Survey crews photograph quarries, pipelines and coastline from fields that have no runway. They need a small electric fixed-wing unmanned aircraft with a steerable camera in its nose. Two people carry it in an estate car, put it together on the grass, launch it from the catapult they already own and land it on the same grass. One day camera module and one thermal module are supplied. One flies while the other waits, and the crew swaps them in the field. The camera must see ahead, down and to both sides without the aircraft in the picture. The ground is often damp and dusty.

| Target | Limit |
|---|---|
| Output | 30 a year |
| Take-off mass | 10 kg |
| Nose module carried | up to 1.1 kg |
| Span | about 3 m, never over 3.3 m |
| Longest packed piece | 1.4 m |
| Working speed | 60 to 100 km/h |
| Endurance | at least 1¼ h |
| Pull-up | 4 g without permanent set |
| Landing | 1.5 m/s sink, no damage |
| Camera view | straight ahead to straight down, endless turn about the flight axis, 100°/s |
| Supply | 22.2 V packs |
| Motor face, for fleet spares | four M4 on a 30 mm circle |
| Motor isolation | by hand, from outside |
| Cost, parts and shop time, both modules | €15,000 |

Catapult interface: two cradle pins, 608 mm apart, enter 6 mm sockets, 12 mm deep, in the wing's leading edge. The carriage pulls on two studs, 20 mm aft of the socket mouths and 92 mm below them. Each stud has a 10 mm waist, 12 mm long, between 16 mm flanges; the waists are centred 50 mm apart.

---

**1. Speed and load size the wing**

At 60 km/h the dynamic pressure is 170 Pa. With a lift coefficient of 0.85, 10 kg needs 98 N / (170 × 0.85) = 0.68 m². A 260 mm centre chord tapering to 105 mm at the tips gives that area over 3 m. In flight, two cases load the structure: 392 N of lift at 4 g, and 473 Pa on the control surfaces at 100 km/h.

**2. The camera takes the nose, so the propeller goes behind**

- A tractor propeller would turn in front of the lens.
- A pusher with one central tail boom needs that boom clear of the disc. The blades reach 203 mm from a shaft 210 mm above the ground, so no room is left below, and above the disc the boom would need a tall mast.
- Two booms, 690 mm apart, pass outside the disc with over 140 mm to spare.

The booms are 22 × 20 mm carbon tubes. Full elevator gives about 473 Pa × 0.114 m² × 0.8 = 43 N, or 22 N a boom. About 0.72 m ahead, at the socket's end, that is 16 N m, or 48 MPa.

**3. A wing that fits the car**

Two halves would each be 1.5 m long, over the packing limit. Three pieces work: a 1,010 mm centre wing and two 1,000 mm panels.

- **Main spar:** half the lift, 196 N, acts 0.684 m out and gives 134 N m. A 20 × 20 × 1 mm tube in 7075-T6 sees 134,000 / 459 = 292 MPa, against a yield near 500. A 16 mm tube would see 474 MPa, which leaves almost no margin.
- **Tip spar:** the 20 mm tube would break through the thinning section, so it stops at 640 mm. A bent 10 mm tube in 6061 carries on at 5.7 N m / 98 mm³ = 58 MPa.
- **Joiners:** milled 7075 bars, 17.6 mm square, plug into the tubes at 3.9° dihedral. A dowel 80 mm behind each one stops twist.
- **Bolts:** the eight M5 bolts for pod and booms pass through four milled aluminium ribs that ring the spar. In foam alone they would pull out.

**4. No moulds for 30 aircraft**

Moulded glass and carbon shells would be lighter, but every large piece needs a mould, and 30 sets a year must pay for it. The cost aim rules that out. Routed foam cores give the wing its shape, and nylon (PA12) printed from powder makes the pod, fins and fairings. Printing lets brackets, screw seats and battery guides grow out of a 1.6 mm pod wall. It asks for a way out for loose powder in each hollow piece. The price is mass.

**5. Landing on the belly**

Wheels catch in grass and add weight. Two polyethylene foam cushions under the keel take ½ × 10 × 1.5² = 11 J.

- At 0.17 MPa, two soles of 114 × 30 mm push back with about 1.2 kN, or 12 g. They sink at least 10 mm of their 30.5 mm height.
- Stainless shoes let them slide.
- A wire skid under each boom steadies the wings and gives 18 mm at 25 N.
- At rest, an upright blade clears the ground by only 7 mm, less than the cushions sink. The blades therefore fold: the controller brakes the motor and the airstream lays them back.

**6. Energy and thrust**

Cruise is estimated at 270 W. For 1¼ h on 80% of the charge that asks for 422 Wh, or 19 Ah. A 20 Ah pack holds 444 Wh and weighs 2.41 kg; 22 Ah would add 0.24 kg, for which the mass limit has no room. It sits ahead of the wing to balance the motor and tail. The 1.2 kW motor gives 1.2 N m at 8,000 rpm, about 1 kW at the shaft, and drives a 16 × 10 inch propeller directly. It bolts to a 3 mm aluminium firewall.

**7. One type of servo for eight surfaces**

Full dynamic pressure on an aileron, acting at mid-chord, gives 473 × 0.662 × 0.048 × 0.024 = 0.36 N m. The other surfaces are shorter. A 10 mm thick servo rated at 0.4 N m (0.75 peak) fits inside wing and fin. Arm and horn are both 15 mm, so the ratio is 1:1. All surfaces share one bevelled cedar section.

**8. A turret that turns without end**

A geared servo has backlash that shakes a zoomed picture, and it stops at its end. Each module uses direct drives, with an 18-way slip ring in a hollow shaft.

- **Pan:** 0.66 kg at about 50 mm radius, brought to 120°/s in 0.1 s, needs 0.035 N m. The motor is rated at 0.1.
- **Tilt:** 0.35 kg at about 40 mm needs 0.012 N m; the motor gives 0.08. Brass weights balance the camera.
- **Bearings:** the two pan bearings stand 12 mm apart. In a 12 g landing all 0.66 kg, taken at the ball's centre 88 mm from the inner one, puts 0.66 × 118 × 88 / 12 = 0.57 kN on the outer one.
- **Swap:** four unevenly spaced keys let a module on one way only. Two M3 screws lock it, and a 15-way plug mates as it goes on.

**9. Leads and the stop**

Servo leads run in a duct behind the spar and inside the booms, with keyed plugs at the joints. Heavy motor leads keep to the pod's left and signals mostly to its right. Each servo has its own 1.5 A fuse. A loop plug in the pod's side opens the motor supply and leaves the radio and autopilot on.

**How the pieces are made**

- Foam cores: routed, painted.
- Spars: sawn tube, bent for the tips. Joiners, hub, pod ribs and boom ribs: milled.
- Pod, fins, pylons, turret shells: nylon powder printing.
- Battery box, dock, servo frames: ASA filament.
- Tray, firewall, horns, servo covers: laser cut.
- Pan housing and shaft: turned, for true bearing seats.
- Bought: motor, blades, booms, servos, turret motors, bearings, slip rings, cameras, autopilot, radios, battery.

**Order of assembly and service**

1. Slide the fitted tray into the rear shell and bolt on the front shell.
2. Slide the ribs onto the centre spar and bond it into its core.
3. Bolt centre wing and belly to the pod.
4. Fit pylons and booms. Screw the stabilizer down first, then lock the booms, so that it lines up the fins.
5. Push the panels onto the joiners and bolt them.
6. Fit nose module, battery and covers, then motor, cowl and propeller. The safety plug goes in last.

The battery lifts out after one hatch screw and one thumb screw. The motor comes off from behind. A module opens in reverse order of building.

**Check against the brief**

The thinner printed walls, the zoom limit, the second fuse and leads, and the turret's brake or catch, all named below, are not yet in the model that follows; they hold up its release.

| Target | Verdict |
|---|---|
| 30 a year | Not shown: no piece needs a mould, but the printing, routing and fitting hours for each aircraft must be added up and set against the shop's |
| 10 kg | Missed, narrowly: estimated 9.77 kg before wiring, with a 0.90 kg module; a 1.1 kg module makes it 9.97 kg, and some 9 m of servo leads at about 8 g/m alone add 0.07 kg. Thinner printed walls must save the rest, once all the wiring is weighed; how thin each may be has to be worked out and proved in the landing test. The smaller pack ahead of the wing and the second elevator servo in the tail shift the centre of gravity aft, so the balance must be checked before flight |
| 1.1 kg module | To be tested on the nose ring |
| Span | Met: 3.005 m |
| Packed piece | Met: 1.23 m, joiners left in |
| 60 to 100 km/h | To be tested |
| 1¼ h | To be tested: 444 × 0.8 / 270 = 1.3 h |
| 4 g | To be tested: spar at 292 MPa, but foam and glue lines are unproven |
| 1.5 m/s landing | To be tested, with the pan bearings |
| View | Angles met: from 40° above straight ahead to 100° below it, endless pan; beyond about 15° up the day lens starts to go under its hood. Looking level to the side, the wing comes within 18° of the line of sight and could show at the widest zoom. To the side, the turret's controller must therefore limit the zoom and keep the picture under 2 × 18 = 36° from front to rear, which is its height there, at the cost of overview; that limit isn't in the model yet and has to be programmed |
| 100°/s | To be tested; drives set for 120°/s |
| 22.2 V | Met: 6S pack, 22.2 V |
| Motor face | Met: four M4 on a 30 mm circle |
| Isolation | Met: loop plug with a grip, in the pod's left side |
| Catapult | Sizes met: sockets 2 × 304 = 608 mm apart, studs 20 mm aft of them and 92 mm below, waists 50 mm apart. Strength not shown: the buyer must be asked for the catapult's pull, and the foam round the sockets and the printed belly worked out for it |
| Damp and dust | To be tested; the keel has drains |
| €15,000 | Not costed; served by mould-free processes, stock tube and one servo type. Parts and shop time must be priced before release |

Weak spots: with one servo and one lead for the whole elevator, either could fail and let the aircraft fall on someone. The elevator is therefore split, with a servo, supply and lead for each half, one through each boom; this adds 0.05 kg and takes a ninth autopilot output. Whether one half is enough to land with is to be tested, and both still hang on one autopilot and its one lead to the servo board, and on one battery, one 5 A fuse and the one lead that brings both supplies to that board. This stays open: a second fuse, a second supply lead and a second lead from the autopilot to the servo board must be added, and the buyer asked whether one autopilot and one battery will do. Elevator and rudder posts stand 1.5 mm ahead of the hinge line. At the wing's 0.5 mm the noses would clear them by only 0.2 mm at full travel, and grit or swollen cedar could jam them in flight; this leaves 1.2 mm and a leakier hinge. Foam would give way to an elevator that swings too far, so a nylon tongue on each cap, 1 mm clear at full travel, stops it about 11° further on. The fins stop the rudders: on the horns' side, where the noses have room to spare, their posts stay at 0.5 mm, and the horns clear them by 0.7 mm. Also open: the turret has no brakes, so it swings freely with the power off, and the day lens can leave its hood before a landing. It needs a brake or a parking catch, unless the buyer, not yet asked, can do without.

design.py (build123d, millimetres) builds the pieces and their assembly, and ends with product, the parts list, where each made piece names the folder of its shop programs. Its other words: bodies: what moves as one, the first standing still; joins: how the copies of a body hold; joints: a tree, each at 0 in the pose drawn; stops: copies that meet at the end of a range; loops: pins that close a linkage; cables: drawn only; order: each copy with the way it comes from, and how far; show: about six seconds of the product at work; beside: lies by the product; bends: pressed aside as the other moves; yearly: how many are made in a year; spec: the ratings, loads, sizes and flows of such a product; drives: what moves each axis; tools: tool points with their payload; balances: it walks, flies, swims or balances. Part 1 of 4:

FILE: design.py
"""Twin-boom survey aircraft with a pusher propeller, a camera turret in its nose and a spare nose module."""

import functools
import math

from build123d import *

# +x is the aircraft's left, +y is aft, and y = 0 is the centre wing's leading edge.

# ---------------------------------------------------------------- wing
WING_Z = 148  # flat underside above the ground
CHORD, KINK_CHORD, TIP_CHORD = 260, 185, 105  # the trailing edge is straight
CENTRE_HALF, PANEL, KINK = 505, 1000, 820
DIHEDRAL = 3.9
NOSE_HEIGHT, THICKNESS, CREST, FLAT_FROM, WEDGE_FROM = 0.035, 0.117, 0.31, 0.22, 0.6  # flat-bottomed section, in chords
TRAILING_EDGE, WEDGE_SLOPE = 1, 0.2
CENTRE_RIB, ROOT_RIB, PANEL_SEAM = 8, 4, 0.8
CORE_HALF = CENTRE_HALF - CENTRE_RIB
GLUE, SEAT = 0.1, 0.2  # bond line, across: between milled faces, and in a sintered or laser-cut seat
SPAR, SPAR_WALL, SPAR_Y = 20, 1, 105  # square tube
CENTRE_SPAR, PANEL_SPAR = 1006, 640
TIP_SPAR, TIP_SWEEP, TIP_BEND, TIP_RUN = 10, 13, 50, 335  # square tube from inside the panel's spar, along the crest to the tip
TIP_KNEE, PACKING_X, PACKING = 638, 580, 50
JOINER, JOINER_REACH, JOINER_BOLT = 17.6, 110, 60  # for drawn tube to EN 754-7; its bolts pull it down on the lower wall
JOINER_EDGE, JOINER_NOSE = 1, (5, 1.5)  # chamfers: for the tube's inside corners, and as a lead-in all round
JOINER_WINDOWS, JOINER_WINDOW = (12, 28, 44, 76, 92), 12
DOWEL, DOWEL_Y, DOWEL_Z = 6, 185, 8
DUCT, DUCT_DEPTH, DUCT_Y, STRIP = 10, 12, 125, 2  # cable channel and the strip that closes it
CABLE_Z = 7
RISER, RISER_X = 17.5, -14  # where the wing's leads come up into the pod
RIB, RIB_HEIGHT, RIB_END, RIB_WALL, RIB_CORNER = 16, 14, 8, 2, 3.5  # ribs that tie the bolts of pod and booms to the spar
RIB_SEAT = SPAR + 0.3  # slides along the stock tube and leaves a bond line
RIB_HUMP, RIB_WINDOW, RIB_WINDOWS_Y = (82, 136), 9, (54, 65.5, 77, 88, 137, 147.5, 158)
BOOM_BOLTS_Y, BOLT_WELL = (66, 168), 10
POD_BOLTS_X, POD_BOLTS_Y = 38, (42, 168)
POD_BOLTS = [(x, y) for x in (POD_BOLTS_X, -POD_BOLTS_X) for y in POD_BOLTS_Y]
POD_PEG = 12
COMPASS, COMPASS_X = (43, 13, 10), -420
GPS, GPS_X = (34, 38, 9), 420  # it looks up through the foam
CRADLE_X, CRADLE_SOCKET = 304, (6, 12)  # in the leading edge, for the pins of the catapult's cradle

# ---------------------------------------------------------------- control surfaces and their drives
SURFACE_CHORD, HINGE_Z, HINGE_GAP, END_GAP = 48, 5, 1, 1.5
BEVEL, NOSE_LAND = 27, 1.6
TAIL_POST = 1.5  # from the hinge line forward to the posts of elevator and rudders, which swing further than the ailerons
STAB_STOP, STAB_STOP_Y, STOP_GAPS = 10, 90, (0.25, 1.3)  # each cap's tongue in the stabilizer's post: length, front, and its distance from the hinge line below and above
HINGE_Y = CHORD - SURFACE_CHORD
WEDGE_MIDLINE = math.degrees(math.atan((HINGE_Z - TRAILING_EDGE / 2) / SURFACE_CHORD))
HINGE_PIN, HINGE_REACH, HINGE_HOLE, HINGE_DEPTH = 3, 14, 3.1, 15
AILERON_LENGTH, AILERON_X, AILERON_HINGES = 662, 628, (-290, -60, 60, 290)
FLAP_FROM, FLAP_TO, FLAP_HORN, FLAP_HINGES = 60, CORE_HALF - END_GAP, 278, (90, 245, 465)
NOTCH, NOTCH_DEPTH = 40, 10  # in each flap, over the boom
ELEVATOR_LENGTH, ELEVATOR_X, ELEVATOR_HINGES = 327, 165, (-140, 20, 140)  # two like halves, each with its own servo
RUDDER_LENGTH, RUDDER_HORN, RUDDER_HINGES = 218, 55, (25, 110, 195)  # along the hinge
# horns, links and servos
HORN_THICK, HORN_TAB, HORN_EYE = 3, (8, 24), 4
ARM, ROD_SPAN, BALL_OFFSET = 15, 50, 5  # servo arm, horn and pushrod make a parallelogram
PUSHROD, EYE_LENGTH, EYE_THREAD = 35, 15, 9
SERVO_THICK, SERVO_AXIAL, SERVO_CHORDWISE = 10, (-34, -4), (-22, 8)  # from the arm's middle and the output's axis
SERVO_LUG, SERVO_SCREWS = (8, 7, 3), [(-12, -26), (-12, 12)]  # two lugs in the case's middle plane
BAY_AXIAL, BAY_CHORDWISE, BAY_CORNER = (-43, 9), (-32, 18), 3
COVER, COVER_SCREWS = 1, [(-27, -27), (4.5, 13.5)]
LEAD_AT = (-32, -16)  # the lead leaves by the case's corner: at this place on its front, or on its end

# ---------------------------------------------------------------- booms and tail
BOOM_X, BOOM_DROP, BOOM, BOOM_BORE = 345, 32, 22, 20
BOOM_FROM, BOOM_TO = 160, 915
BUNG_HEAD, BUNG_SHANK, BOOM_KEY, BOOM_LOCK = 15, 15, (4, 2.5), 8  # the boom's keyed front end, and the place of its lock screw
PYLON_TUBE, PYLON_BORE, PYLON_END, SLIT = 28, BOOM + SEAT, 240, 2
CLAMP_Y, CLAMP_Z = 226, -BOOM_DROP - 19
LEG = [(-106, 6.5, 84, 178, 116, 1.9, 2), (-70, 7, 72, 175, 107, 1.7, 2), (-25, 8, 58, 172, 98, 1.7, 2)]
SKID_WIRE, SKID_HEEL, SKID_SHANK, SKID_TOP, SKID_TIP = 4, 162, 26, 106, 6  # a hairpin spring under each leg: it gives 18 with the keel, at 25 N
SKID_BEND, SKID_SLOPE, SKID_TURN_UP = 8, 10, 35
FIN_Y, FIN_HEIGHT, FIN_THICK, FIN_NOSE, FIN_WALL = 822, 231, 12, 15, 1
FIN_SWEEP, FIN_ROOT, HINGE_SWEEP = 102, 118, 14  # set-back of the tip; chord to the hinge; degrees
FIN_SOCKET, RUDDER_FOOT = 25, 17
STAB_Y, STAB_CHORD, STAB_HALF, CAP = 922, 150, 330, 50
STAB_SPAR, STAB_SPAR_Y, STAB_SPAR_LENGTH, STAB_DUCT_Y = 8, 77, 720, 37
STAB_SCREWS_Y = (22, 56)
STAB_INCIDENCE, STAB_PIVOT = 3, 76  # nose down, about the fins' rear corners; with the elevator's midline in line it trims at cruise
PLUG, PLUG_BODY, PLUG_NOSE = 8, 14, (5, 6)  # round blind-mating connectors at the field joints

# ---------------------------------------------------------------- pod, about its axis
POD_Z, POD_R, WALL = 190, 66.5, 1.6
NOSE_Y, JOINT_Y, TAIL_Y = -200, 65, 385
MOTOR_RISE = 20
# station, half width, bottom, top, widest line, fullness above and below
POD = [
    (NOSE_Y, POD_R, -POD_R, POD_R, 0, 2, 2),
    (-158, POD_R, -72, POD_R, 0, 2.1, 2.5),
    (-85, 66, -80, POD_R, 0, 2.3, 2.7),
    (25, 63, -84, 66, 0, 2.4, 2.7),
    (108, 60, -82, 65, 1, 2.4, 2.6),
    (190, 57, -73, 63, 5, 2.3, 2.4),
    (265, 52, -54, 60, 11, 2.2, 2.2),
    (330, 42, -26, 55, 17, 2, 2),
    (TAIL_Y, 29, MOTOR_RISE - 29, MOTOR_RISE + 29, MOTOR_RISE, 2, 2),
]
KEEL = [(-159, 15, -103, 238, 65, 3, 3), (-125, 15, -104, 240, 60, 2.6, 2.8), (-90, 19, -104, 243, 50, 2, 2.4), (-46, 27, -104, 246, 45, 1.8, 2)]
KEEL_FRAMES_Y, KEEL_WEB_Y, SOLE = (-70, -15), 110, 2.5
SADDLE_Z = WING_Z - POD_Z
SEAM = 0.3
BELLY_FROM, FLOOR_Z, FLOOR = -110, -55, 2
PAD, PADS_Y = (145, 30, 30.5), (-100, 90)  # landing cushions: length, width, height; their front ends
SHOE, SHOE_BEND, SHOE_NOSE, PAD_NOSE = 0.5, 1, 30, 45  # steel soles that slide
SONAR, SONAR_LENGTH, SONAR_Y = 16, 18, 66
LAUNCH_AT, LAUNCH_HALF, STUD = (20, -125), 16, (16, 10, 18)  # catapult studs: flange, waist, length
VIDEO, VIDEO_AT = (30, 44, 10), (0, 95, -66)
VENT, VENTS_Y, VENT_Z = 8, (54, 66, 138, 150), -98  # cooling air for the transmitter
HATCH_FROM, HATCH_Z, HATCH_FLANGE, HATCH_SCREW, HATCH_SEAT, HATCH_LAND = -158, 36, 49, 54, 61, 2.8
BAY_LID_Y, BAY_LID_Z, BAY_LID_FLANGE = (71, 212), 42, 43.5  # cover over the boards and their plugs
BAY_LID_SEATS = [(80, HATCH_SEAT), (203, 58)]
HATCH_SEATS = [(HATCH_SCREW, HATCH_SEAT), *BAY_LID_SEATS]
JOINT_SCREWS, JOINT_FLANGE = [(side * x, z) for side in (1, -1) for x, z in ((55, 1), (52.5, 23))], 8
LONGERON_FROM, SILL, LONGERON_X, LONGERON_Z = -70, 8, 54, (-12, -4)  # they carry nose and battery past hatch and wing
ANTENNA_Y, ANTENNA_SEAT, ANTENNA = -180, 66, (13, 9, 92)
PITOT_X, PITOT_Z, PITOT_Y, PITOT = 72, 35, 112, (4, 92)
PITOT_STEM, NIPPLE, NIPPLE_PITCH, STATIC_HOLES = (22, 8), (2, 6), 4, 60
SCOOP_Y, SCOOP_Z, SCOOP_SEAT, SCOOP = 224, 22, 49, (12, 40, 24)
SAFETY_AT, SAFETY_FACE, FINGER, SAFETY_GRIP = (170, 27), 40, 20, (26, 12, 2.5)
XT90 = (21, 10)  # XT90 connector body
NOSE_PLUG, NOSE_PLUG_AT = (32, 11), 32  # 15-way blind-mating connector

# battery and avionics
PACK, PACK_Y, PACK_PLAY, BOX_WALL, LID = (83, 147, 90), -79.5, 1.4, 1.6, 3.2
PACK_PAD, HEADROOM = (36, 120, 6), 4  # the pad is squeezed by a third, and lets the cells swell
BOX = (PACK[0] + 5, PACK[1] + 5, PACK[2] + BOX_WALL + HEADROOM)
RAILS, RAIL = [(x, y) for x in (45, -45) for y in (-42, 42)], 5.6
GUIDE_TOP, GUIDE_PLAY, FUNNEL = 8, 0.4, (3, 8)  # the guides' mouths widen by more than the hatch lets the box stray
TRAY_Z, TRAY, TRAY_HALF, TRAY_Y = -6, 1.5, 46, (1, 214)
TRAY_TONGUE, TRAY_END = 32, 300  # it holds the motor controller in the air from the scoops
DECK = TRAY_Z + TRAY
MAIN_PLUG_AT, LATCH_AT, DOCK_SCREWS = (10, 11), (-12, 11), [(-26, 11), (26, 11)]
MATE_Z = 18
AUTOPILOT, AUTOPILOT_AT, ISOLATOR = (40, 100, 16), (-23, 72), (10, 5)
POWER_MODULE, POWER_MODULE_AT = (22, 34, 14), (11, 45)
ESC, ESC_AT = (32, 66, 16), (0, 260)
MODEM, MODEM_AT = (48, 26, 12), (-18, 199)
UNIT_SCREW_PITCH = 16
PCB, STANDOFF = 1.6, 6
SUPPLY_BOARD, SUPPLY_AT, SUPPLY_HOLES = (46, 78), (22, 104), (38, 70)
SERVO_BOARD, SERVO_BOARD_AT, SERVO_BOARD_HOLES = (39, 40), (-23, 163), (31, 32)
TRAY_RISER_Y, TRAY_SCREW_Y = 132, 13
# where the leads end on each board, from its middle
SUPPLY_PORTS = {"pack": (1, -33), "servos": (-18, 12.5), "nose": (-18, -24.5), "video": (-18, -18.5), "autopilot": (-18, -11.5), "modem": (-18, -5.5)}
SERVO_PORTS = {"supply": (0, 14.5), "autopilot": (0, 4.5)}
SERVO_OUTPUTS = [*[(x, y) for x in (-9.5, -3.5, 2.5, 8.5) for y in (-14, -4.5)], (-15.5, -4.5)]  # right side and throttle, then left side, then the right flap
TURRET_PORTS = {"nose": (0, 42), "slip ring": (41, 0), "pan motor": (-42.5, 0)}  # on top, outside the housing's flange
LEAD_HOLE, LEAD_HOLE_AT = 18, (47, -22)
PORT_HEIGHT = 6

# ---------------------------------------------------------------- propulsion, along the shaft from the motor's foot
MOTOR_Y, MOTOR, MOTOR_FACE, MOTOR_PCD, MOTOR_SHAFT, SHAFT_END = 330, 50, 60, 30, 8, 77
FIREWALL, FIREWALL_SCREWS = 3, [(x, y) for x in (27, -27) for y in (14, -14)]
COWL_Y, COWL_LUG_X, COWL_SCREW, COWL_SEAT = MOTOR_Y - FIREWALL, (32, 37), (335, 17), 39.5  # the tail comes off to reach the motor
HUB, HUB_WEB, HUB_SLOT, HUB_SLOT_FROM, HUB_SCREWS = (74, 18, 14), 3, 8.2, 24.1, 10
BLADE_PIN, BLADE_ROOT = 30, 5
BLADE_PIN_Z = HUB_WEB + BLADE_ROOT + 0.1
BLADE = [(20, 13, 7, 42), (45, 28, 5, 33), (80, 33, 4, 22), (120, 28, 2.8, 16), (155, 17, 1.8, 13), (173, 5, 1, 12)]  # 16 x 10: from the pin, chord, thickness, twist
SPINNER_R, SPINNER_FROM, SPINNER_LENGTH = 27, 58, 58
HUB_ANGLE, BLADE_ANGLES, FOLDED, OPEN = 32, (-7, 5), -8, 91

# ---------------------------------------------------------------- nose modules, along their axis from the base
BALL_Z, BALL_R, BALL_WALL, BALL_PLAY = 155, 61, 2.4, 1.5
SLEEVE_WALL, SLEEVE_PLAY = 2, 0.8  # the sleeve rolls with the yoke, and laps the collar's spigot as a labyrinth
DAY_MOUTH, NIGHT_MOUTH, RIM = (44, 16), (36, 2), 3  # lean, and distance from the ball's centre; depth of the lip
HOOD_SEAM = (7, 0.8, 0.5)  # round the day hood's lip: set-back, width, depth
COLLAR, COLLAR_BORE, SPIGOT, COLLAR_FLOOR = 30, 63.5, 10, (18, 20)
LUG, LUG_FROM, TONGUE, LOCK_Z = (16, 8), 57, (18, 17), 10
KEYS, LEAD_IN = (30, 135, 225, 330), 2  # the upper pair stands closer, so that a module goes on one way only
BEZEL_FROM, LENS_FACE, LENS, WINDOW = 24, 55, 35, (38, 2)
STEPS = [(55, 26.5), (49, 36.5), (37.5, 48), (26, LENS_FACE)]  # outer corners of the day bezel's rings
TREAD = 4.5
NIGHT_WINDOW, NIGHT_OPENING = (50, 30), (46, 26)
WINDOW_SEAT, NIGHT_WINDOW_SEAT = 53.5, 52
TILT_RANGE, NECK, SLOT_PLAY = (-40, 100), 16, 0.8  # from -15 up the lens goes under the hood, where it is stowed for landing
POSES = [(0, 38), (-12, 85)]
SPARE_AT = (-304, -175)
# the turret's inside
POSTS, POST_R, TURRET_BOARD, TURRET_BOARD_Z, SPACER = 3, 29, 94, 32, 13
COLLAR_RIB = (2, 9)  # thickness and height
HOUSING_Z = TURRET_BOARD_Z + PCB + SPACER
FLANGE, STATOR, STATOR_Z, STATOR_STACK, ROTOR_BORE = (68, 3), 40, 49, 8, 17
PAN_BEARING, PAN_BEARINGS_Z, HOUSING_TOP = (20, 27, 4), (65, 77), 82.5
SHAFT_FROM, SHAFT_BORE, SHAFT_COLLAR, SHAFT_END_D, SHAFT_RECESS = 36, 8, 22, 14, 13
ENCODER_MAGNET = (26, ROTOR_BORE, 4)  # flush with the shaft's end; its face runs over the angle chip
SHAFT_FLANGE, CUP_SCREW_R = (36, 5), 14
CUP_WALL, CUP_FLOOR, CUP_TOP, SLEEVE_SCREW_Z = 1.4, 3, 145, 96
BRUSH, BRUSH_WIDTH = 1, 24
CLIP, CLIP_LUG, CLIP_BACK, CLIP_RING = (19, 1.2), 4, 2.6, 2  # DIN 471 for a 20 mm shaft; the ring keeps its lugs off the bearing and out of the bore
SLIP_RING, SLIP_RING_Z, SLIP_RING_SCREWS = (12.4, 21), 23, [(9, 0), (-9, 0)]
YOKE_LEGS, YOKE_R, YOKE_FLOOR, YOKE_HALF, YOKE_EYE = (20, 25), 55, -44, 12, 17
YOKE_SCREW_Z = -49.5
TILT_MOTOR, TILT_FACE, TILT_BASE_R, TILT_BELL_R = 35, 44, 12, 9
TILT_BELL_HOLE = 3.1  # ISO 273 coarse for M2.5: the pilot centres the shell
TILT_BEARING = (6, 13, 5)
BEZEL_TABS, BEZEL_TAB_X = [(26, 16), (-26, 16)], (34, 42)
WEIGHT, WEIGHT_AT, WEIGHT_SOCKET = (18, 16), (27, -29), 8  # balances camera and bezel about the tilt axis
CAMERA, CAMERA_FROM, CAMERA_SCREWS = (32, 40, 44), -9, (4, 18)
CRADLE, GUSSET_REACH = 26, 46
LEAD_LOOPS = (46, 26)

# ---------------------------------------------------------------- fasteners
PILOT = {2.2: 1.7, 2.9: 2.3}  # for screws that form their own thread
CLEAR = {2: 2.2, 2.2: 2.5, 2.5: 2.8, 2.9: 3.3, 3: 3.4, 4: 4.5, 5: 5.5}
PITCH = {2: 0.4, 2.5: 0.45, 3: 0.5, 4: 0.7, 5: 0.8}
SUNK_HEAD = 6.72  # ISO 10642 M3

UP, DOWN = (Align.CENTER, Align.CENTER, Align.MIN), (Align.CENTER, Align.CENTER, Align.MAX)
FAR = 300
WIDE = (-FAR, FAR)
SIDES = (1, -1)  # left, right
SUB, CUT_TO = Mode.SUBTRACT, Mode.INTERSECT


# ================================================================ features that many pieces share
def sin(degrees):
    return math.sin(math.radians(degrees))


def cos(degrees):
    return math.cos(math.radians(degrees))


def tan(degrees):
    return math.tan(math.radians(degrees))


def facing(point, way):
    """A place whose z axis points that way."""
    return Location(Plane(origin=point, z_dir=way))


def spans(centre, size):
    """The limits, on each axis, of a rectangle about a centre."""
    return [(c - s / 2, c + s / 2) for c, s in zip(centre, size)]


def grown(limits, by):
    return limits[0] - by, limits[1] + by


def block(xs, ys, zs):
    """A box between two limits on each axis."""
    limits = [sorted(pair) for pair in (xs, ys, zs)]
    return Solid.make_box(*(b - a for a, b in limits), Plane([a for a, _ in limits]))


def rod(d, start, way, length):
    """A cylinder, as a boss or a hole, from a point along a direction."""
    return Solid.make_cylinder(d / 2, length, Plane(origin=start, z_dir=way))


def turned(profile):
    """A solid of revolution about z from its (radius, z) corners."""
    outline = Wire.make_polygon([(r, 0, z) for r, z in profile])
    return Solid.revolve(Face(outline), 360, Axis.Z)


def ring(outer, bore, z0, z1):
    return turned([(bore / 2, z0), (outer / 2, z0), (outer / 2, z1), (bore / 2, z1)])


def oval(station, half, low, high, mid, full_high, full_low):
    """A closed section; a fullness of 2 is an ellipse."""
    points = []
    for k in range(24):
        s, c = sin(15 * k), -cos(15 * k)
        full, reach = (full_high, high - mid) if c > 0 else (full_low, mid - low)
        size = (abs(s) ** full + abs(c) ** full) ** (1 / full)
        points.append(Vector(half * s / size, mid + reach * c / size, station))
    return Wire([Edge.make_spline(points, periodic=True, parameters=list(range(25)))])


def faired(rows, count):
    """Rows at even steps, on curves that pass through the given ones without overshoot."""
    rates = [[(v - u) / (b[0] - a[0]) for u, v in zip(a, b)] for a, b in zip(rows, rows[1:])]
    inner = [[2 * p * q / (p + q) if p * q > 0 else 0 for p, q in zip(a, b)] for a, b in zip(rates, rates[1:])]
    slopes = [rates[0], *inner, rates[-1]]
    for i in range(count):
        station = rows[0][0] + (rows[-1][0] - rows[0][0]) * i / (count - 1)
        k = sum(station > row[0] for row in rows[1:-1])
        step = rows[k + 1][0] - rows[k][0]
        t = (station - rows[k][0]) / step
        weights = ((1 + 2 * t) * (1 - t) ** 2, t * (1 - t) ** 2 * step, t * t * (3 - 2 * t), t * t * (t - 1) * step)
        yield [sum(w * v for w, v in zip(weights, column)) for column in zip(rows[k], slopes[k], rows[k + 1], slopes[k + 1])]


def lofted(rows, count, wall=0, plane=Plane.XY):
    """A smooth body through rows; with a wall, the room inside it, which runs just past both ends."""
    rows = [[s, half - wall, low + wall, high - wall, *rest] for s, half, low, high, *rest in faired(rows, count)]
    if wall:
        rows[0][0] -= 0.5
        rows[-1][0] += 0.5
    return Solid.make_loft([plane * oval(*row) for row in rows])


def foil_curves(chord):
    """Control points (y, z) of the section's lower nose, upper nose and back, from its leading edge."""
    nose, top = NOSE_HEIGHT * chord, THICKNESS * chord
    wedge = [(s * chord, TRAILING_EDGE + (1 - s) * chord * WEDGE_SLOPE) for s in (0.5, WEDGE_FROM)]
    return [
        [(FLAT_FROM * chord, 0), (0.07 * chord, 0), (0, 0.008 * chord), (0, nose)],
        [(0, nose), (0, 0.075 * chord), (0.12 * chord, top), (CREST * chord, top)],
        [(CREST * chord, top), (0.42 * chord, top), *wedge],
    ]


def foil(chord, x=0, y=0, z=0):
    """The section of wing and stabilizer across x, with its leading edge at y and its underside at z."""
    curves = [[Vector(x, y + a, z + b) for a, b in curve] for curve in foil_curves(chord)]
    tail = [curves[2][-1], Vector(x, y + chord, z + TRAILING_EDGE), Vector(x, y + chord, z), curves[0][0]]
    return Wire([*(Edge.make_bezier(*curve) for curve in curves), *(Edge.make_line(a, b) for a, b in zip(tail, tail[1:]))])


def plank(chord, x0, x1):
    return Solid.extrude(Face(foil(chord, x0)), (x1 - x0, 0, 0))


def spar_slot(x0, x1, y=SPAR_Y, size=SPAR):
    return block((x0, x1), (y - (size + GLUE) / 2, y + (size + GLUE) / 2), (-1, size + GLUE / 2))


def rounded_block(xs, ys, zs, radius):
    """A box with round upright corners, as a cutter leaves a pocket."""
    box = block(xs, ys, zs)
    return box.fillet(radius, box.edges().filter_by(Axis.Z))


def bay_limits(x, side, hinge_y):
    """The servo bay of a horn at x: its limits along the span and along the chord."""
    xs = sorted(x + side * u for u in BAY_AXIAL)
    ys = [hinge_y - ROD_SPAN + v for v in BAY_CHORDWISE]
    return (xs[0] - GLUE, xs[1] + GLUE), (ys[0] - GLUE, ys[1] + GLUE)


def servo_bay(x, side, hinge_y):
    return rounded_block(*bay_limits(x, side, hinge_y), (-1, SERVO_THICK), BAY_CORNER)


def hinge_holes(stations, hinge_y):
    return [rod(HINGE_HOLE, (x, hinge_y, HINGE_Z), (0, -1, 0), HINGE_DEPTH) for x in stations]


def mirrored(part):
    with BuildPart() as other:
        add(part)
        mirror(about=Plane.YZ, mode=Mode.REPLACE)
    return other.part


# ================================================================ wing
CENTRE_DUCT = (-CORE_HALF - 10, CORE_HALF + 10), (DUCT_Y - DUCT / 2, DUCT_Y + DUCT / 2)
PANEL_DUCT = (-10, AILERON_X - 25), CENTRE_DUCT[1]
STAB_DUCT = (ELEVATOR_X + 25, STAB_HALF + 10), (STAB_DUCT_Y - DUCT / 2, STAB_DUCT_Y + DUCT / 2)
UNIT_POCKETS = [((x - size[0] / 2 - BAY_CORNER, x + size[0] / 2 + BAY_CORNER), (DUCT_Y, DUCT_Y + DUCT / 2 + size[1] + GLUE), size[2]) for size, x in ((COMPASS, COMPASS_X), (GPS, GPS_X))]
RIBS = [(side * x, ys) for x, ys in ((BOOM_X, BOOM_BOLTS_Y), (POD_BOLTS_X, POD_BOLTS_Y)) for side in SIDES]
RIB_POCKETS = [
    (grown((x, x), (RIB + GLUE) / 2), grown(ys, BAY_CORNER), depth)
    for x, bolts in RIBS
    for ys, depth in ((grown(bolts, RIB_END), RIB_HEIGHT), (RIB_HUMP, SPAR + RIB_WALL + GLUE / 2))
]
TIP_LINE = Pos(TIP_KNEE, SPAR_Y) * Rot(0, 0, TIP_SWEEP)
TIP_SLOT = (0, TIP_RUN + BAY_CORNER), grown((0, 0), (TIP_SPAR + GLUE) / 2), SPAR_WALL + TIP_SPAR + GLUE / 2
FLAP_CUT = (FLAP_FROM - END_GAP, CORE_HALF + 10)
AILERON_CUT = (AILERON_X - AILERON_LENGTH / 2 - END_GAP, AILERON_X + AILERON_LENGTH / 2 + END_GAP)
BOOM_BOLTS = [(side * BOOM_X, y) for side in SIDES for y in BOOM_BOLTS_Y]
PANEL_STATIONS = [(ROOT_RIB, CHORD), (KINK, KINK_CHORD), (PANEL, TIP_CHORD)]
STAB_HINGE_Y = STAB_CHORD - SURFACE_CHORD


def make_centre_core():
    with BuildPart() as core:
        add(plank(CHORD, -CORE_HALF, CORE_HALF))
        add(spar_slot(-CENTRE_HALF, CENTRE_HALF), mode=SUB)
        add(block(*CENTRE_DUCT, (-1, DUCT_DEPTH)), mode=SUB)
        for xs, ys, depth in UNIT_POCKETS + RIB_POCKETS:
            add(rounded_block(xs, ys, (-1, depth), BAY_CORNER), mode=SUB)
        for side in SIDES:
            add(rounded_block([side * x for x in FLAP_CUT], (HINGE_Y - HINGE_GAP / 2, FAR), (-1, 40), END_GAP), mode=SUB)
            add(servo_bay(side * FLAP_HORN, side, HINGE_Y), mode=SUB)
            add(hinge_holes([side * x for x in FLAP_HINGES], HINGE_Y), mode=SUB)
            add(rod(CRADLE_SOCKET[0], (side * CRADLE_X, 0, NOSE_HEIGHT * CHORD), (0, 1, 0), CRADLE_SOCKET[1]), mode=SUB)
        with Locations(*BOOM_BOLTS):
            Hole(BOLT_WELL / 2, 40)
        with Locations(*POD_BOLTS):
            Hole(POD_PEG / 2 + 0.2, 40)
        with Locations((RISER_X, DUCT_Y)):
            Hole(RISER / 2, 40)
    return core.part


def make_left_core():
    with BuildPart() as core:
        add(Solid.make_loft([foil(chord, x, CHORD - chord) for x, chord in PANEL_STATIONS], ruled=True))
        add(rounded_block((-10, PANEL_SPAR + 4), (SPAR_Y - (SPAR + GLUE) / 2, SPAR_Y + (SPAR + GLUE) / 2), (-1, SPAR + GLUE / 2), BAY_CORNER), mode=SUB)
        add(TIP_LINE * rounded_block(*TIP_SLOT[:2], (-1, TIP_SLOT[2]), BAY_CORNER), mode=SUB)
        add(rounded_block(*PANEL_DUCT, (-1, DUCT_DEPTH), BAY_CORNER), mode=SUB)
        add(rounded_block(AILERON_CUT, (HINGE_Y - HINGE_GAP / 2, FAR), (-1, 40), END_GAP), mode=SUB)
        add(servo_bay(AILERON_X, 1, HINGE_Y), mode=SUB)
        add(hinge_holes([AILERON_X + x for x in AILERON_HINGES], HINGE_Y), mode=SUB)
        add(rod(DOWEL + GLUE, (ROOT_RIB, DOWEL_Y, DOWEL_Z), (1, 0, 0), 10), mode=SUB)
    return core.part


def make_right_core():
    return mirrored(make_left_core())


def square_tube(size, x0, x1):
    with BuildPart() as tube:
        with BuildSketch(Plane.YZ.offset(x0)):
            Rectangle(size, size)
            Rectangle(size - 2 * SPAR_WALL, size - 2 * SPAR_WALL, mode=SUB)
        extrude(amount=x1 - x0)
    return tube.part


def make_centre_spar():
    with BuildPart() as spar:
        add(square_tube(SPAR, -CENTRE_SPAR / 2, CENTRE_SPAR / 2))
        add([rod(CLEAR[4], (side * (CENTRE_HALF - JOINER_BOLT), 0, 0), (0, 0, -1), SPAR) for side in SIDES], mode=SUB)
    return spar.part


def make_panel_spar():
    with BuildPart() as spar:
        add(square_tube(SPAR, 0, PANEL_SPAR))
        add(rod(CLEAR[4], (JOINER_BOLT, 0, 0), (0, 0, -1), SPAR), mode=SUB)
    return spar.part


def make_tip_spar():
    """About its knee; turned over, it serves the right wing."""
    root = (PACKING_X - TIP_KNEE, 0)
    with BuildPart() as spar:
        with BuildLine() as path:
            FilletPolyline(root, (0, 0), (TIP_RUN * cos(TIP_SWEEP), TIP_RUN * sin(TIP_SWEEP)), radius=TIP_BEND)
        with BuildSketch(Plane.YZ.offset(root[0])):
            Rectangle(TIP_SPAR, TIP_SPAR)
            Rectangle(TIP_SPAR - 2 * SPAR_WALL, TIP_SPAR - 2 * SPAR_WALL, mode=SUB)
        sweep(path=path.line)
    return spar.part


def make_spar_packing():
    """Holds the tip spar down on the lower wall of the panel's spar."""
    size = SPAR - 2 * SPAR_WALL - SEAT
    with BuildPart() as packing:
        with BuildSketch(Plane.YZ) as section:
            Rectangle(size, size)
            chamfer(section.vertices(), JOINER_EDGE)
            with Locations((0, -size / 2)):
                Rectangle(TIP_SPAR + SEAT, 2 * TIP_SPAR, mode=SUB)
        extrude(amount=PACKING)
    return packing.part


def joiner_place(along):
    """A place on the joiner's middle line, inboard (negative) or outboard of the joint."""
    return Rot(0, -DIHEDRAL * (along > 0), 0) * Pos(along, 0, SPAR_WALL + JOINER / 2)


def make_joiner():
    nose, taper = JOINER_NOSE
    mitre = Plane((0, 0, 0), z_dir=(cos(DIHEDRAL / 2), 0, sin(DIHEDRAL / 2)))
    across = lambda x: Plane(joiner_place(x) * Plane.YZ.location)
    with BuildPart() as joiner:
        for x, size in ((-JOINER_REACH, JOINER - 2 * taper), (nose - JOINER_REACH, JOINER), (0, JOINER)):
            with BuildSketch(across(x)):
                Rectangle(size, size)
        loft(ruled=True)
        with BuildSketch(across(0)) as section:
            Rectangle(JOINER, JOINER)
            chamfer(section.vertices(), JOINER_EDGE)
        extrude(amount=-JOINER_REACH, mode=CUT_TO)
        add([joiner_place(-x) * rod(JOINER_WINDOW, (0, -SPAR, 0), (0, 1, 0), 2 * SPAR) for x in JOINER_WINDOWS], mode=SUB)
        add(joiner_place(-JOINER_BOLT) * rod(4, (0, 0, -SPAR), (0, 0, 1), 2 * SPAR), mode=SUB)
        split(bisect_by=mitre, keep=Keep.BOTTOM)
        mirror(about=mitre)
    return joiner.part


CENTRE_RIB_POCKETS = [((20, 38), (6, 18)), ((42, 88), (4, 24)), ((136, 174), (3, 15))]  # lightening


def make_left_centre_rib():
    with BuildPart() as rib:  # its outer face leans by the dihedral
        add(plank(CHORD, -CENTRE_RIB, 0))
        lean = Rot(0, -DIHEDRAL, 0)
        add(lean * block((-PANEL_SEAM, 20), (-1, FAR), (-10, 50)), mode=SUB)
        add(spar_slot(-10, 10), mode=SUB)
        add(lean * rod(DOWEL + 0.3, (1, DOWEL_Y, DOWEL_Z), (-1, 0, 0), 12), mode=SUB)
        add(lean * rod(PLUG + SEAT, (1, DUCT_Y, CABLE_Z), (-1, 0, 0), 12), mode=SUB)
        add([block((-CENTRE_RIB - 1, -4.5), ys, zs) for ys, zs in CENTRE_RIB_POCKETS], mode=SUB)
    return rib.part


def make_right_centre_rib():
    return mirrored(make_left_centre_rib())


def make_root_rib():
    with BuildPart() as rib:  # lies flat: x along the chord
        with BuildSketch():
            add(Face(Plane.YZ.to_local_coords(foil(CHORD))))
            with Locations((SPAR_Y, 0)):
                Rectangle(SPAR + GLUE, 2 * SPAR + GLUE, mode=SUB)
            with Locations((DOWEL_Y, DOWEL_Z)):
                Circle((DOWEL + SEAT) / 2, mode=SUB)
            with Locations((DUCT_Y, CABLE_Z)):
                Circle((PLUG + SEAT) / 2, mode=SUB)
        extrude(amount=ROOT_RIB, dir=(0, 0, 1))
    return rib.part


def rib_outline(bolts):
    """A ring round the spar with an arm to each bolt, and a notch for the duct: x along the chord, y up."""
    (front, back), (duct0, duct1) = grown(bolts, RIB_END), CENTRE_DUCT[1]
    ring_front, top = SPAR_Y - SPAR / 2 - RIB_WALL, SPAR + RIB_WALL
    under = [(front, 0), (ring_front - 2 * RIB_WALL, 0), (ring_front, -RIB_WALL), (duct0, -RIB_WALL), (duct0, DUCT_DEPTH), (duct1, DUCT_DEPTH), (duct1, 0), (back, 0)]
    over = [(back, RIB_HEIGHT), (RIB_HUMP[1], RIB_HEIGHT), (duct1, top), (ring_front, top), (RIB_HUMP[0], RIB_HEIGHT), (front, RIB_HEIGHT)]
    inside_corners = [under[1], under[4], under[5], over[1], over[4]]
    with BuildSketch() as outline:
        Polygon(*under, *over, align=None)
        fillet([v for v in outline.vertices() if any(math.dist((v.X, v.Y), corner) < 0.01 for corner in inside_corners)], RIB_CORNER)
    return outline.sketch


def rib_windows(bolts):
    return [(y, RIB_HEIGHT / 2) for y in RIB_WINDOWS_Y if y > bolts[0] + RIB_WINDOW]


def make_rib(bolts):
    with BuildPart() as rib:
        with BuildSketch():
            add(rib_outline(bolts))
            with Locations((SPAR_Y, SPAR / 2)):
                Rectangle(RIB_SEAT, RIB_SEAT, mode=SUB)
            with Locations(*rib_windows(bolts)):
                Circle(RIB_WINDOW / 2, mode=SUB)
        extrude(amount=RIB / 2, both=True)
        add([rod(CLEAR[5], (y, 0, 0), (0, 1, 0), RIB_HEIGHT) for y in bolts], mode=SUB)
    return rib.part


INNER_STRIP, OUTER_STRIP, PANEL_STRIP, TIP_STRIP, STAB_STRIP = 318, 144, 594, 328, 119


def make_strip(length, thick=STRIP):
    with BuildPart() as strip:
        Box(length, DUCT - GLUE, thick, align=UP)
    return strip.part


# ================================================================ control surfaces, about their hinge line
def wedge_top(y):
    return TRAILING_EDGE + (SURFACE_CHORD - y) * WEDGE_SLOPE - HINGE_Z


def wedge_outline():
    nose, land = HINGE_GAP / 2, NOSE_LAND / 2
    shoulder = nose + (wedge_top(nose) - land) * tan(BEVEL) / (1 + WEDGE_SLOPE * tan(BEVEL))
    chin = nose + (HINGE_Z - land) * tan(BEVEL)
    return [(chin, -HINGE_Z), (SURFACE_CHORD, -HINGE_Z), (SURFACE_CHORD, wedge_top(SURFACE_CHORD)), (shoulder, wedge_top(shoulder)), (nose, land), (nose, -land)]


HINGE_WAY = (0, cos(WEDGE_MIDLINE), -sin(WEDGE_MIDLINE))
HORN_SLOT = (sum(HORN_TAB) / 2, HORN_TAB[1] - HORN_TAB[0] + HORN_THICK + 2 * GLUE, HORN_THICK + GLUE)  # middle, length, width


def control_surface(x0, x1, horn, hinges):
    with BuildPart() as surface:
        with BuildSketch(Plane.YZ.offset(x0)):
            Polygon(*wedge_outline(), align=None)
        extrude(amount=x1 - x0)
        with BuildSketch():
            with Locations((horn, HORN_SLOT[0])):
                SlotOverall(*HORN_SLOT[1:], rotation=90)
        extrude(amount=10, both=True, mode=SUB)
        add([rod(HINGE_HOLE, (x, 0, 0), HINGE_WAY, HINGE_DEPTH) for x in hinges], mode=SUB)
    return surface.part


def make_aileron():
    return control_surface(-AILERON_LENGTH / 2, AILERON_LENGTH / 2, 0, AILERON_HINGES)


def make_elevator():
    return control_surface(-ELEVATOR_LENGTH / 2, ELEVATOR_LENGTH / 2, 0, ELEVATOR_HINGES)


FLAP_NOTCH = (BOOM_X - NOTCH / 2, BOOM_X + NOTCH / 2), (SURFACE_CHORD - NOTCH_DEPTH, SURFACE_CHORD + NOTCH_DEPTH)


def make_left_flap():
    with BuildPart() as flap:
        add(control_surface(FLAP_FROM, FLAP_TO, FLAP_HORN, FLAP_HINGES))
        add(rounded_block(*FLAP_NOTCH, (-10, 10), BAY_CORNER), mode=SUB)
    return flap.part


def make_right_flap():
    return mirrored(make_left_flap())


def make_right_rudder():
    with BuildPart() as rudder:  # its foot is mitred to lie level; its square top clears the elevator
        add(control_surface(-5, RUDDER_LENGTH, RUDDER_HORN, RUDDER_HINGES))
        add(Rot(0, 0, -HINGE_SWEEP) * block((0, -50), (-20, 80), (-10, 10)), mode=SUB)
    return rudder.part


def make_left_rudder():
    return mirrored(make_right_rudder())


def make_horn():
    front, back = HORN_TAB
    with BuildPart() as horn:  # lies flat, with the hinge line at its origin
        with BuildSketch():
            with BuildLine():
                edge = Polyline(
                    (-HORN_EYE, -ARM), (front - 5, -HINGE_Z), (front, -HINGE_Z), (front, wedge_top(front)),
                    (back, wedge_top(back)), (back, -HINGE_Z), (back + 5, -HINGE_Z), (back + 5, -HINGE_Z - 2),
                    (HORN_EYE * sin(25), -ARM - HORN_EYE * cos(25)),
                )
                RadiusArc(edge @ 1, edge @ 0, HORN_EYE)
            make_face()
            with Locations((0, -ARM)):
                Circle(1, mode=SUB)  # M2
        extrude(amount=HORN_THICK / 2, both=True)
    return horn.part


def servo_lugs(play, zs):
    (u, v0), (_, v1) = SERVO_SCREWS
    return rounded_block(grown((u, u), SERVO_LUG[0] / 2 + play), grown((v0, v1), SERVO_LUG[1] / 2 + play), zs, 2)


def make_servo_frame(side):
    """About the servo's output axis; the servo goes in from the side of -z, or of +z where it is turned over."""
    play, high = 0.1, SERVO_THICK / 2
    through = (-high - 1, high + 1)
    with BuildPart() as frame:
        add(rounded_block(BAY_AXIAL, BAY_CHORDWISE, (-high, high), BAY_CORNER))
        add(block(grown(SERVO_AXIAL, play), grown(SERVO_CHORDWISE, play), through), mode=SUB)
        add(servo_lugs(2 * play, (-side * SERVO_THICK, side * SERVO_LUG[2] / 2)), mode=SUB)
        add(block((SERVO_AXIAL[1], 3), (-9, SERVO_CHORDWISE[1] + play), through), mode=SUB)  # swing of the arm
        add(block((BAY_AXIAL[0] - 1, LEAD_AT[0] + 1.8), (BAY_CHORDWISE[0] - 1, LEAD_AT[1] + 6), through), mode=SUB)  # way of the lead
        with Locations(*COVER_SCREWS):
            Hole(PILOT[2.2] / 2, SERVO_THICK)
        with Locations(*SERVO_SCREWS):
            Hole(1.5, SERVO_THICK)  # inserts M2
    return frame.part


def make_servo_cover():
    (u0, u1), (v0, v1) = BAY_AXIAL, BAY_CHORDWISE
    with BuildPart() as cover:
        with BuildSketch():
            with Locations(((u0 + u1) / 2, (v0 + v1) / 2)):
                RectangleRounded(u1 - u0, v1 - v0, BAY_CORNER)
            SlotOverall(20, HORN_THICK + 2, rotation=90, mode=SUB)
            with Locations(*COVER_SCREWS):
                Circle(CLEAR[2.2] / 2, mode=SUB)
        extrude(amount=COVER / 2, both=True)
    return cover.part


def make_servo():
    high = (-SERVO_THICK / 2, SERVO_THICK / 2)
    with BuildPart() as case:
        add(rounded_block(SERVO_AXIAL, SERVO_CHORDWISE, high, 1))
        add(servo_lugs(0, (-SERVO_LUG[2] / 2, SERVO_LUG[2] / 2)))
        with Locations(*SERVO_SCREWS):
            Hole(CLEAR[2] / 2, SERVO_THICK)
        add(rod(5.06, (SERVO_AXIAL[1], 0, 0), (-1, 0, 0), 8), mode=SUB)
    return case.part


def make_servo_arm():
    with BuildPart() as arm:
        with BuildSketch(Plane.YZ):
            Circle(4)
            with Locations((0, -ARM / 2)):
                SlotCenterToCenter(ARM, 5.5, rotation=90)
            with Locations((0, -ARM)):
                Circle(1, mode=SUB)
        extrude(amount=HORN_THICK / 2, both=True)
        add(rod(5, (0, 0, 0), (-1, 0, 0), 11.9))  # splined output
    return arm.part


def make_link_ball():
    with BuildPart() as ball:
        Sphere(2.4)
        add(block((-3, 3), (-3, 3), (-3, 2)), mode=CUT_TO)
        add(rod(3.2, (0, 0, 0), (0, 0, -1), BALL_OFFSET - HORN_THICK / 2))
        Hole(1.03, 10)
    return ball.part


def make_link_eye():
    with BuildPart() as eye:
        Cylinder(3.8, 2.8)
        add(rod(4.4, (3.2, 0, 0), (1, 0, 0), EYE_LENGTH - 3.2))
        Sphere(2.43, mode=SUB)
        add(rod(2, (EYE_LENGTH, 0, 0), (-1, 0, 0), EYE_THREAD), mode=SUB)
    return eye.part


def make_hinge_fork():
    with BuildPart() as fork:
        add(rod(HINGE_PIN, (0, 0, 0), (0, -1, 0), HINGE_REACH))
        add(rod(2.2, (-1, 0, 0), (1, 0, 0), 2))
        add(block((-0.5, 0.5), (-1.4, 2), (-2, 2)), mode=SUB)
        add(rod(0.8, (-0.9, 0, 0), (1, 0, 0), 1.8))
    return fork.part


def make_hinge_tongue():
    with BuildPart() as tongue:
        add(rod(HINGE_PIN, (0, 1.3, 0), (0, 1, 0), HINGE_REACH - 1.3))
        add(rod(2.2, (-0.45, 0, 0), (1, 0, 0), 0.9))
        add(block((-0.45, 0.45), (0, 2), (-0.8, 0.8)))
        add(rod(0.86, (-1, 0, 0), (1, 0, 0), 2), mode=SUB)
    return tongue.part


# ================================================================ booms and tail
SKID_Z = LEG[0][0] - SKID_WIRE / 2
SKID_RUN = (WING_Z + SKID_Z - 2 * SKID_BEND - SKID_WIRE / 2) / sin(SKID_SLOPE)  # down to the ground


def make_pylon():
    """Saddle, boom socket and leg in one, from the wing's underside."""
    r, axis, sole = PYLON_TUBE / 2, -BOOM_DROP, LEG[0][0]
    along = facing((0, 0, axis), (0, 1, 0))
    wire = grown((0, 0), (SKID_WIRE + SEAT) / 2)
    with BuildPart() as room:
        add(lofted(LEG, 5, WALL))
        add(block(WIDE, (0, SKID_HEEL - 5), (sole + 3, axis - 7)), mode=CUT_TO)
        add(block(WIDE, (SKID_HEEL - SKID_BEND - 3, SKID_HEEL), (sole, sole + SKID_BEND + 3)), mode=SUB)
        add(rounded_block((-7, 7), (BOOM_BOLTS_Y[0] + 9, BOOM_FROM - PLUG_BODY), (axis - 8, 1), 4))
        add(rod(PYLON_TUBE - 6, (0, 95, axis), (0, 1, 0), BOOM_FROM - PLUG_BODY - 95))
    with BuildPart() as pylon:
        with BuildSketch():
            with Locations((0, 124)):
                SlotOverall(148, 20, rotation=90)
        extrude(amount=axis)
        with BuildSketch(Plane.XY.offset(axis)):
            with BuildLine():
                Bezier((0, 44), (10, 44), (r, 80), (r, 130))
                Polyline((r, 130), (r, PYLON_END), (0, PYLON_END), (0, 44))
            make_face()
        revolve(axis=Axis((0, 0, axis), (0, 1, 0)))
        add(lofted(LEG, 5))
        add(rounded_block((-7, 7), (CLAMP_Y - 8, CLAMP_Y + 8), (CLAMP_Z - 6, axis), 2))  # clamp lugs
        add(room.part, mode=SUB)
        add(block(grown((0, 0), RIB / 2 + SEAT), (SPAR_Y - SPAR, DUCT_Y), (-RIB_WALL - 0.5, 1)), mode=SUB)  # room for the rib's ring
        add(along * turned([(0, BOOM_FROM), (PYLON_BORE / 2, BOOM_FROM), (PYLON_BORE / 2, PYLON_END - 1), (BOOM / 2 + 1, PYLON_END), (0, PYLON_END)]), mode=SUB)
        with BuildSketch(Plane.XY.offset(axis + BOOM / 2 - BOOM_KEY[1])):  # key that stands the fin upright, with a pointed end
            half, end = BOOM_KEY[0] / 2, BOOM_FROM + BUNG_HEAD - 2
            Polygon((-half, BOOM_FROM - 1), (half, BOOM_FROM - 1), (half, end - 3), (0.5, end), (-0.5, end), (-half, end - 3), align=None)
        extrude(amount=BOOM_KEY[1] + 1)
        with Locations(facing((r, BOOM_FROM + BOOM_LOCK, axis), (1, 0, 0))):
            CounterSinkHole(CLEAR[3] / 2, SUNK_HEAD / 2, 4, 90)
        add(rod(PLUG + SEAT, (0, BOOM_FROM, axis), (0, -1, 0), PLUG_BODY + 5), mode=SUB)
        add(block((-SLIT / 2, SLIT / 2), (PYLON_END - 42, FAR), (axis - 30, axis)), mode=SUB)
        add(rod(CLEAR[4], (-10, CLAMP_Y, CLAMP_Z), (1, 0, 0), 20), mode=SUB)
        for y in BOOM_BOLTS_Y:
            add(rod(6, (0, y, 0), (0, 0, -1), 14), mode=SUB)
        add(rod(SKID_WIRE + SEAT, (0, SKID_HEEL, SKID_Z), (0, 0, 1), SKID_SHANK), mode=SUB)
        add(block(wire, (SKID_HEEL - SKID_BEND, SKID_HEEL), (SKID_Z, SKID_Z + SKID_BEND)), mode=SUB)  # the skid's knee keeps it in line
    return pylon.part


def make_skid():
    """From the foot of its shank, under the leg's sole; it lies flat, with x aft and y up."""
    with BuildPart() as skid:
        with BuildLine() as path:
            FilletPolyline((0, SKID_SHANK), (0, 0), (-SKID_TOP, 0), radius=SKID_BEND)
            nose = JernArc((-SKID_TOP, 0), (-1, 0), SKID_BEND, 180 - SKID_SLOPE)
            run = Line(nose @ 1, nose @ 1 + (nose % 1) * SKID_RUN)
            heel = JernArc(run @ 1, run % 1, SKID_BEND, SKID_TURN_UP)
            Line(heel @ 1, heel @ 1 + (heel % 1) * SKID_TIP)
        with BuildSketch(Plane.XZ.offset(-SKID_SHANK)):
            Circle(SKID_WIRE / 2)
        sweep(path=path.line)
    return skid.part


def make_boom():
    with BuildPart() as boom:
        add(ring(BOOM, BOOM_BORE, 0, BOOM_TO - BOOM_FROM - BUNG_HEAD))
    return boom.part


def make_boom_bung():
    """The boom's front end: it holds the tail's plug, and is glued in with its keyway in line with the fin."""
    r, shank, bore, end = BOOM / 2, (BOOM_BORE - SEAT) / 2, (PLUG + SEAT) / 2, BUNG_HEAD + BUNG_SHANK
    half = (BOOM_KEY[0] + SEAT) / 2
    with BuildPart() as bung:
        add(turned([(bore, 0), (r - 1, 0), (r, 1), (r, BUNG_HEAD), (shank, BUNG_HEAD), (shank, end - 1), (shank - 1, end), (shank - 2.5, end), (bore, BUNG_HEAD)]))
        with BuildSketch(Plane.XZ.offset(-(r - BOOM_KEY[1] - SEAT))):
            Polygon((-half - 2, 0), (half + 2, 0), (half, 3), (half, BUNG_HEAD - 1), (-half, BUNG_HEAD - 1), (-half, 3), align=None)
        extrude(amount=-r, mode=SUB)
        add(rod(4, (0, 0, BOOM_LOCK), (-1, 0, 0), r + 1), mode=SUB)
    return bung.part


# On the right fin: x runs up the rudder's hinge, y aft, and z outward, so that the servo's cover faces the propeller.
RUDDER_LINE = Location(Plane(origin=(0, FIN_ROOT + RUDDER_FOOT * tan(HINGE_SWEEP), RUDDER_FOOT), x_dir=(0, sin(HINGE_SWEEP), cos(HINGE_SWEEP)), z_dir=(-1, 0, 0)))
FIN_TOP = Pos(0, STAB_Y - FIN_Y + STAB_PIVOT, FIN_HEIGHT) * Rot(STAB_INCIDENCE, 0, 0) * Pos(0, -STAB_PIVOT, 0)  # the stabilizer's seat, under its leading edge

def fin_section(z, wall):
    front = FIN_SWEEP * z / FIN_HEIGHT
    back = FIN_ROOT + z * tan(HINGE_SWEEP) - TAIL_POST / cos(HINGE_SWEEP) - 1.5 * wall
    near = back + (TAIL_POST - HINGE_GAP / 2) / cos(HINGE_SWEEP)  # on the horn's side, where it stops the rudder
    half, shoulder, tip = FIN_THICK / 2 - wall, front + FIN_NOSE, front + 1.5 * wall
    corners = [(half, shoulder, z), (half, near, z), (half - 1, near, z), (0, back, z), (-half, back, z), (-half, shoulder, z)]
    noses = [Edge.make_bezier((0, tip, z), (x * 0.7, tip, z), (x, tip + FIN_NOSE / 2, z), (x, shoulder, z)) for x in (half, -half)]
    return Wire([*noses, *(Edge.make_line(a, b) for a, b in zip(corners, corners[1:]))])


def make_right_fin():
    """From the boom's axis at the fin's leading edge."""
    r, end, half = FIN_SOCKET / 2, BOOM_TO - FIN_Y, FIN_THICK / 2
    (u0, u1), (v0, v1) = bay_limits(RUDDER_HORN, 1, 0)
    with BuildPart() as room:
        add(Solid.make_loft([fin_section(z, FIN_WALL) for z in (r + 2, FIN_HEIGHT - 13)], ruled=True))
        add(RUDDER_LINE * block((u0 - 2, u1 + 2), (v0 - 2, v1 + 2), (-half, half)), mode=SUB)  # rim of the servo bay
        add([RUDDER_LINE * block((x - 4, x + 4), (-HINGE_DEPTH - 2, 0), (-half, half)) for x in RUDDER_HINGES], mode=SUB)
        add([RUDDER_LINE * block((x, x + 1), (-FAR, -30), (-half, half)) for x in (115, 165)], mode=SUB)  # ribs
    with BuildPart() as fin:
        add(Solid.make_loft([fin_section(z, 0) for z in (0, FIN_HEIGHT)], ruled=True))
        with BuildSketch():
            with BuildLine():
                Polyline((r, end + 20), (r, 4), (BOOM / 2 + 0.9, -4), (0, -4), (0, end + 75))
                Bezier((0, end + 75), (5, end + 75), (r, end + 45), (r, end + 20))
            make_face()
        revolve(axis=Axis.Y)
        add(room.part, mode=SUB)
        add(rod(BOOM + SEAT, (0, -5, 0), (0, 1, 0), end + 5), mode=SUB)
        add(rod(BOOM_BORE - 1, (0, end, 0), (0, 1, 0), 35), mode=SUB)
        add(rounded_block((-4, 4), (end + 2, end + 22), (0, r + 6), 3), mode=SUB)  # the leads come up out of the boom
        add(RUDDER_LINE * rounded_block((u0, u1), (v0, v1), (-half - 1, SERVO_THICK / 2), BAY_CORNER), mode=SUB)
        add(RUDDER_LINE * block((u0 - 4, u0 + 4), (v0 + 4, v0 + 22), (-4, 4)), mode=SUB)  # way of the servo's lead
        add([RUDDER_LINE * rod(HINGE_HOLE, (x, 0, 0), (0, -1, 0), HINGE_DEPTH) for x in RUDDER_HINGES], mode=SUB)
        add(FIN_TOP * block((-FAR, FAR), (-FAR, FAR), (0, 20)), mode=SUB)
        add([FIN_TOP * rod(4, (0, y, 0), (0, 0, -1), 8) for y in STAB_SCREWS_Y], mode=SUB)
        add(FIN_TOP * rod(PLUG + SEAT, (0, STAB_DUCT_Y, 0), (0, 0, -1), PLUG_BODY + 2), mode=SUB)  # for the elevator's socket; lets the powder out
    return fin.part


def make_left_fin():
    return mirrored(make_right_fin())


def make_stabilizer_core():
    with BuildPart() as core:
        add(plank(STAB_CHORD, -STAB_HALF, STAB_HALF))
        add(block((-PANEL, PANEL), (STAB_HINGE_Y - TAIL_POST, FAR), (-1, 40)), mode=SUB)
        add(spar_slot(-PANEL, PANEL, STAB_SPAR_Y, STAB_SPAR), mode=SUB)
        for side in SIDES:
            add(servo_bay(side * ELEVATOR_X, -side, STAB_HINGE_Y), mode=SUB)
            add(rounded_block([side * x for x in STAB_DUCT[0]], STAB_DUCT[1], (-1, SERVO_THICK), BAY_CORNER), mode=SUB)
            add(hinge_holes([side * ELEVATOR_X + x for x in ELEVATOR_HINGES], STAB_HINGE_Y), mode=SUB)
            add(rounded_block([side * (STAB_HALF - STAB_STOP - GLUE), side * (STAB_HALF + 10)], (STAB_STOP_Y - GLUE, FAR), (-1, 40), BAY_CORNER), mode=SUB)  # for the cap's tongue
    return core.part


def make_stabilizer_spar():
    return square_tube(STAB_SPAR, -STAB_SPAR_LENGTH / 2, STAB_SPAR_LENGTH / 2)


CAP_SCREW_SEAT, CAP_BELLY = 11, 1.5


def make_left_cap():
    """From the stabilizer's end; it stands a little proud of the section in front, behind and below."""
    fin_x, socket = BOOM_X - STAB_HALF, STAB_SPAR_LENGTH / 2 - STAB_HALF + 1
    low, high = [STAB_HINGE_Y - gap for gap in STOP_GAPS]
    roof = [(y, TRAILING_EDGE + (STAB_CHORD - y) * WEDGE_SLOPE) for y in (high, STAB_STOP_Y)]
    stop = [(STAB_STOP_Y, 0), (low, 0), (high, 3), *roof]
    sections = [(0, 154, -2, -CAP_BELLY), (CAP - 14, 154, -2, -CAP_BELLY), (CAP - 7, 146, 2, -1), (CAP - 2, 126, 10, 0.5), (CAP, 96, 20, 2.5)]
    with BuildPart() as room:
        add(Solid.extrude(Face(foil(128, -1, 2.5, 0)), (CAP - 11, 0, 0)))
        add(block((-2, CAP), (0, 112), (-1, 30)), mode=CUT_TO)
        add([rod(9, (fin_x, y, -2), (0, 0, 1), 30) for y in STAB_SCREWS_Y], mode=SUB)
        add(block((-2, CAP), (STAB_SPAR_Y - 6, STAB_SPAR_Y + 6), (-2, 30)), mode=SUB)
        add(rod(PLUG + 4, (fin_x, STAB_DUCT_Y, -2), (0, 0, 1), 6), mode=SUB)
    with BuildPart() as cap:
        add(Solid.make_loft([foil(chord, x, y, z) for x, chord, y, z in sections], ruled=True))
        add(room.part, mode=SUB)
        tongue = Solid.extrude(Face(Wire.make_polygon([(-STAB_STOP, y, z) for y, z in stop])), (STAB_STOP, 0, 0))
        add(tongue & rounded_block((-STAB_STOP, 20), (STAB_STOP_Y, FAR), (-1, 40), BAY_CORNER))  # stops the elevator past its travel
        add(block((-STAB_STOP / 2, 4), (STAB_STOP_Y, STAB_HINGE_Y - 2), (0, 9.5)))  # the tongue's root
        add(block((-1, socket), (STAB_SPAR_Y - (STAB_SPAR + SEAT) / 2, STAB_SPAR_Y + (STAB_SPAR + SEAT) / 2), (-SEAT / 2, STAB_SPAR + SEAT / 2)), mode=SUB)
        with Locations(*[(fin_x, y, 25) for y in STAB_SCREWS_Y]):
            CounterBoreHole(CLEAR[3] / 2, 3.1, 25 - CAP_SCREW_SEAT, 30)
        add(rod(PLUG + SEAT, (fin_x, STAB_DUCT_Y, -3), (0, 0, 1), 8), mode=SUB)  # for the elevator's plug
    return cap.part


def make_right_cap():
    return mirrored(make_left_cap())


def make_field_socket():
    with BuildPart() as socket:
        Cylinder(PLUG / 2, PLUG_BODY, align=DOWN)
        Hole(PLUG_NOSE[0] / 2 + 0.1, PLUG_NOSE[1] + 0.5)
    return socket.part


def make_field_plug():
    with BuildPart() as plug:
        Cylinder(PLUG / 2, PLUG_BODY, align=UP)
        Cylinder(PLUG_NOSE[0] / 2, PLUG_NOSE[1], align=DOWN)
        chamfer(plug.edges().sort_by(Axis.Z)[0], 0.5)
    return plug.part


# ================================================================ pod, about its axis at the wing's leading edge
POD_PLANE = Plane(origin=(0, 0, 0), x_dir=(-1, 0, 0), z_dir=(0, 1, 0))
NOSE = Pos(0, NOSE_Y, 0) * Rot(90, 0, 0)  # a module's place on the pod
MOTOR_FOOT = Pos(0, MOTOR_Y, MOTOR_RISE) * Rot(-90, 0, 0)


@functools.cache
def pod_body(wall=0):
    return lofted(POD, 22, wall, POD_PLANE)


def wing_saddle():
    """The centre wing, and its way up into the pod."""
    chord = CHORD + 2 * SEAM
    with BuildPart() as saddle:
        add(Pos(0, -SEAM, SADDLE_Z + 0.1) * plank(chord, *WIDE))
        add(block(WIDE, (-SEAM, CHORD + SEAM), (-FAR, SADDLE_Z + 1)))
        add(block(WIDE, (-SEAM, CHORD / 2), (-FAR, SADDLE_Z + 0.1 + NOSE_HEIGHT * chord)))
    return saddle.part


def wing_mounts(y):
    """Brackets on the side walls that carry the wing's pegs and the tray."""
    x = POD_BOLTS_X
    return [block((side * (x - 8), side * FAR), (y - 8, y + 8), (-FAR, TRAY_Z)) for side in SIDES]
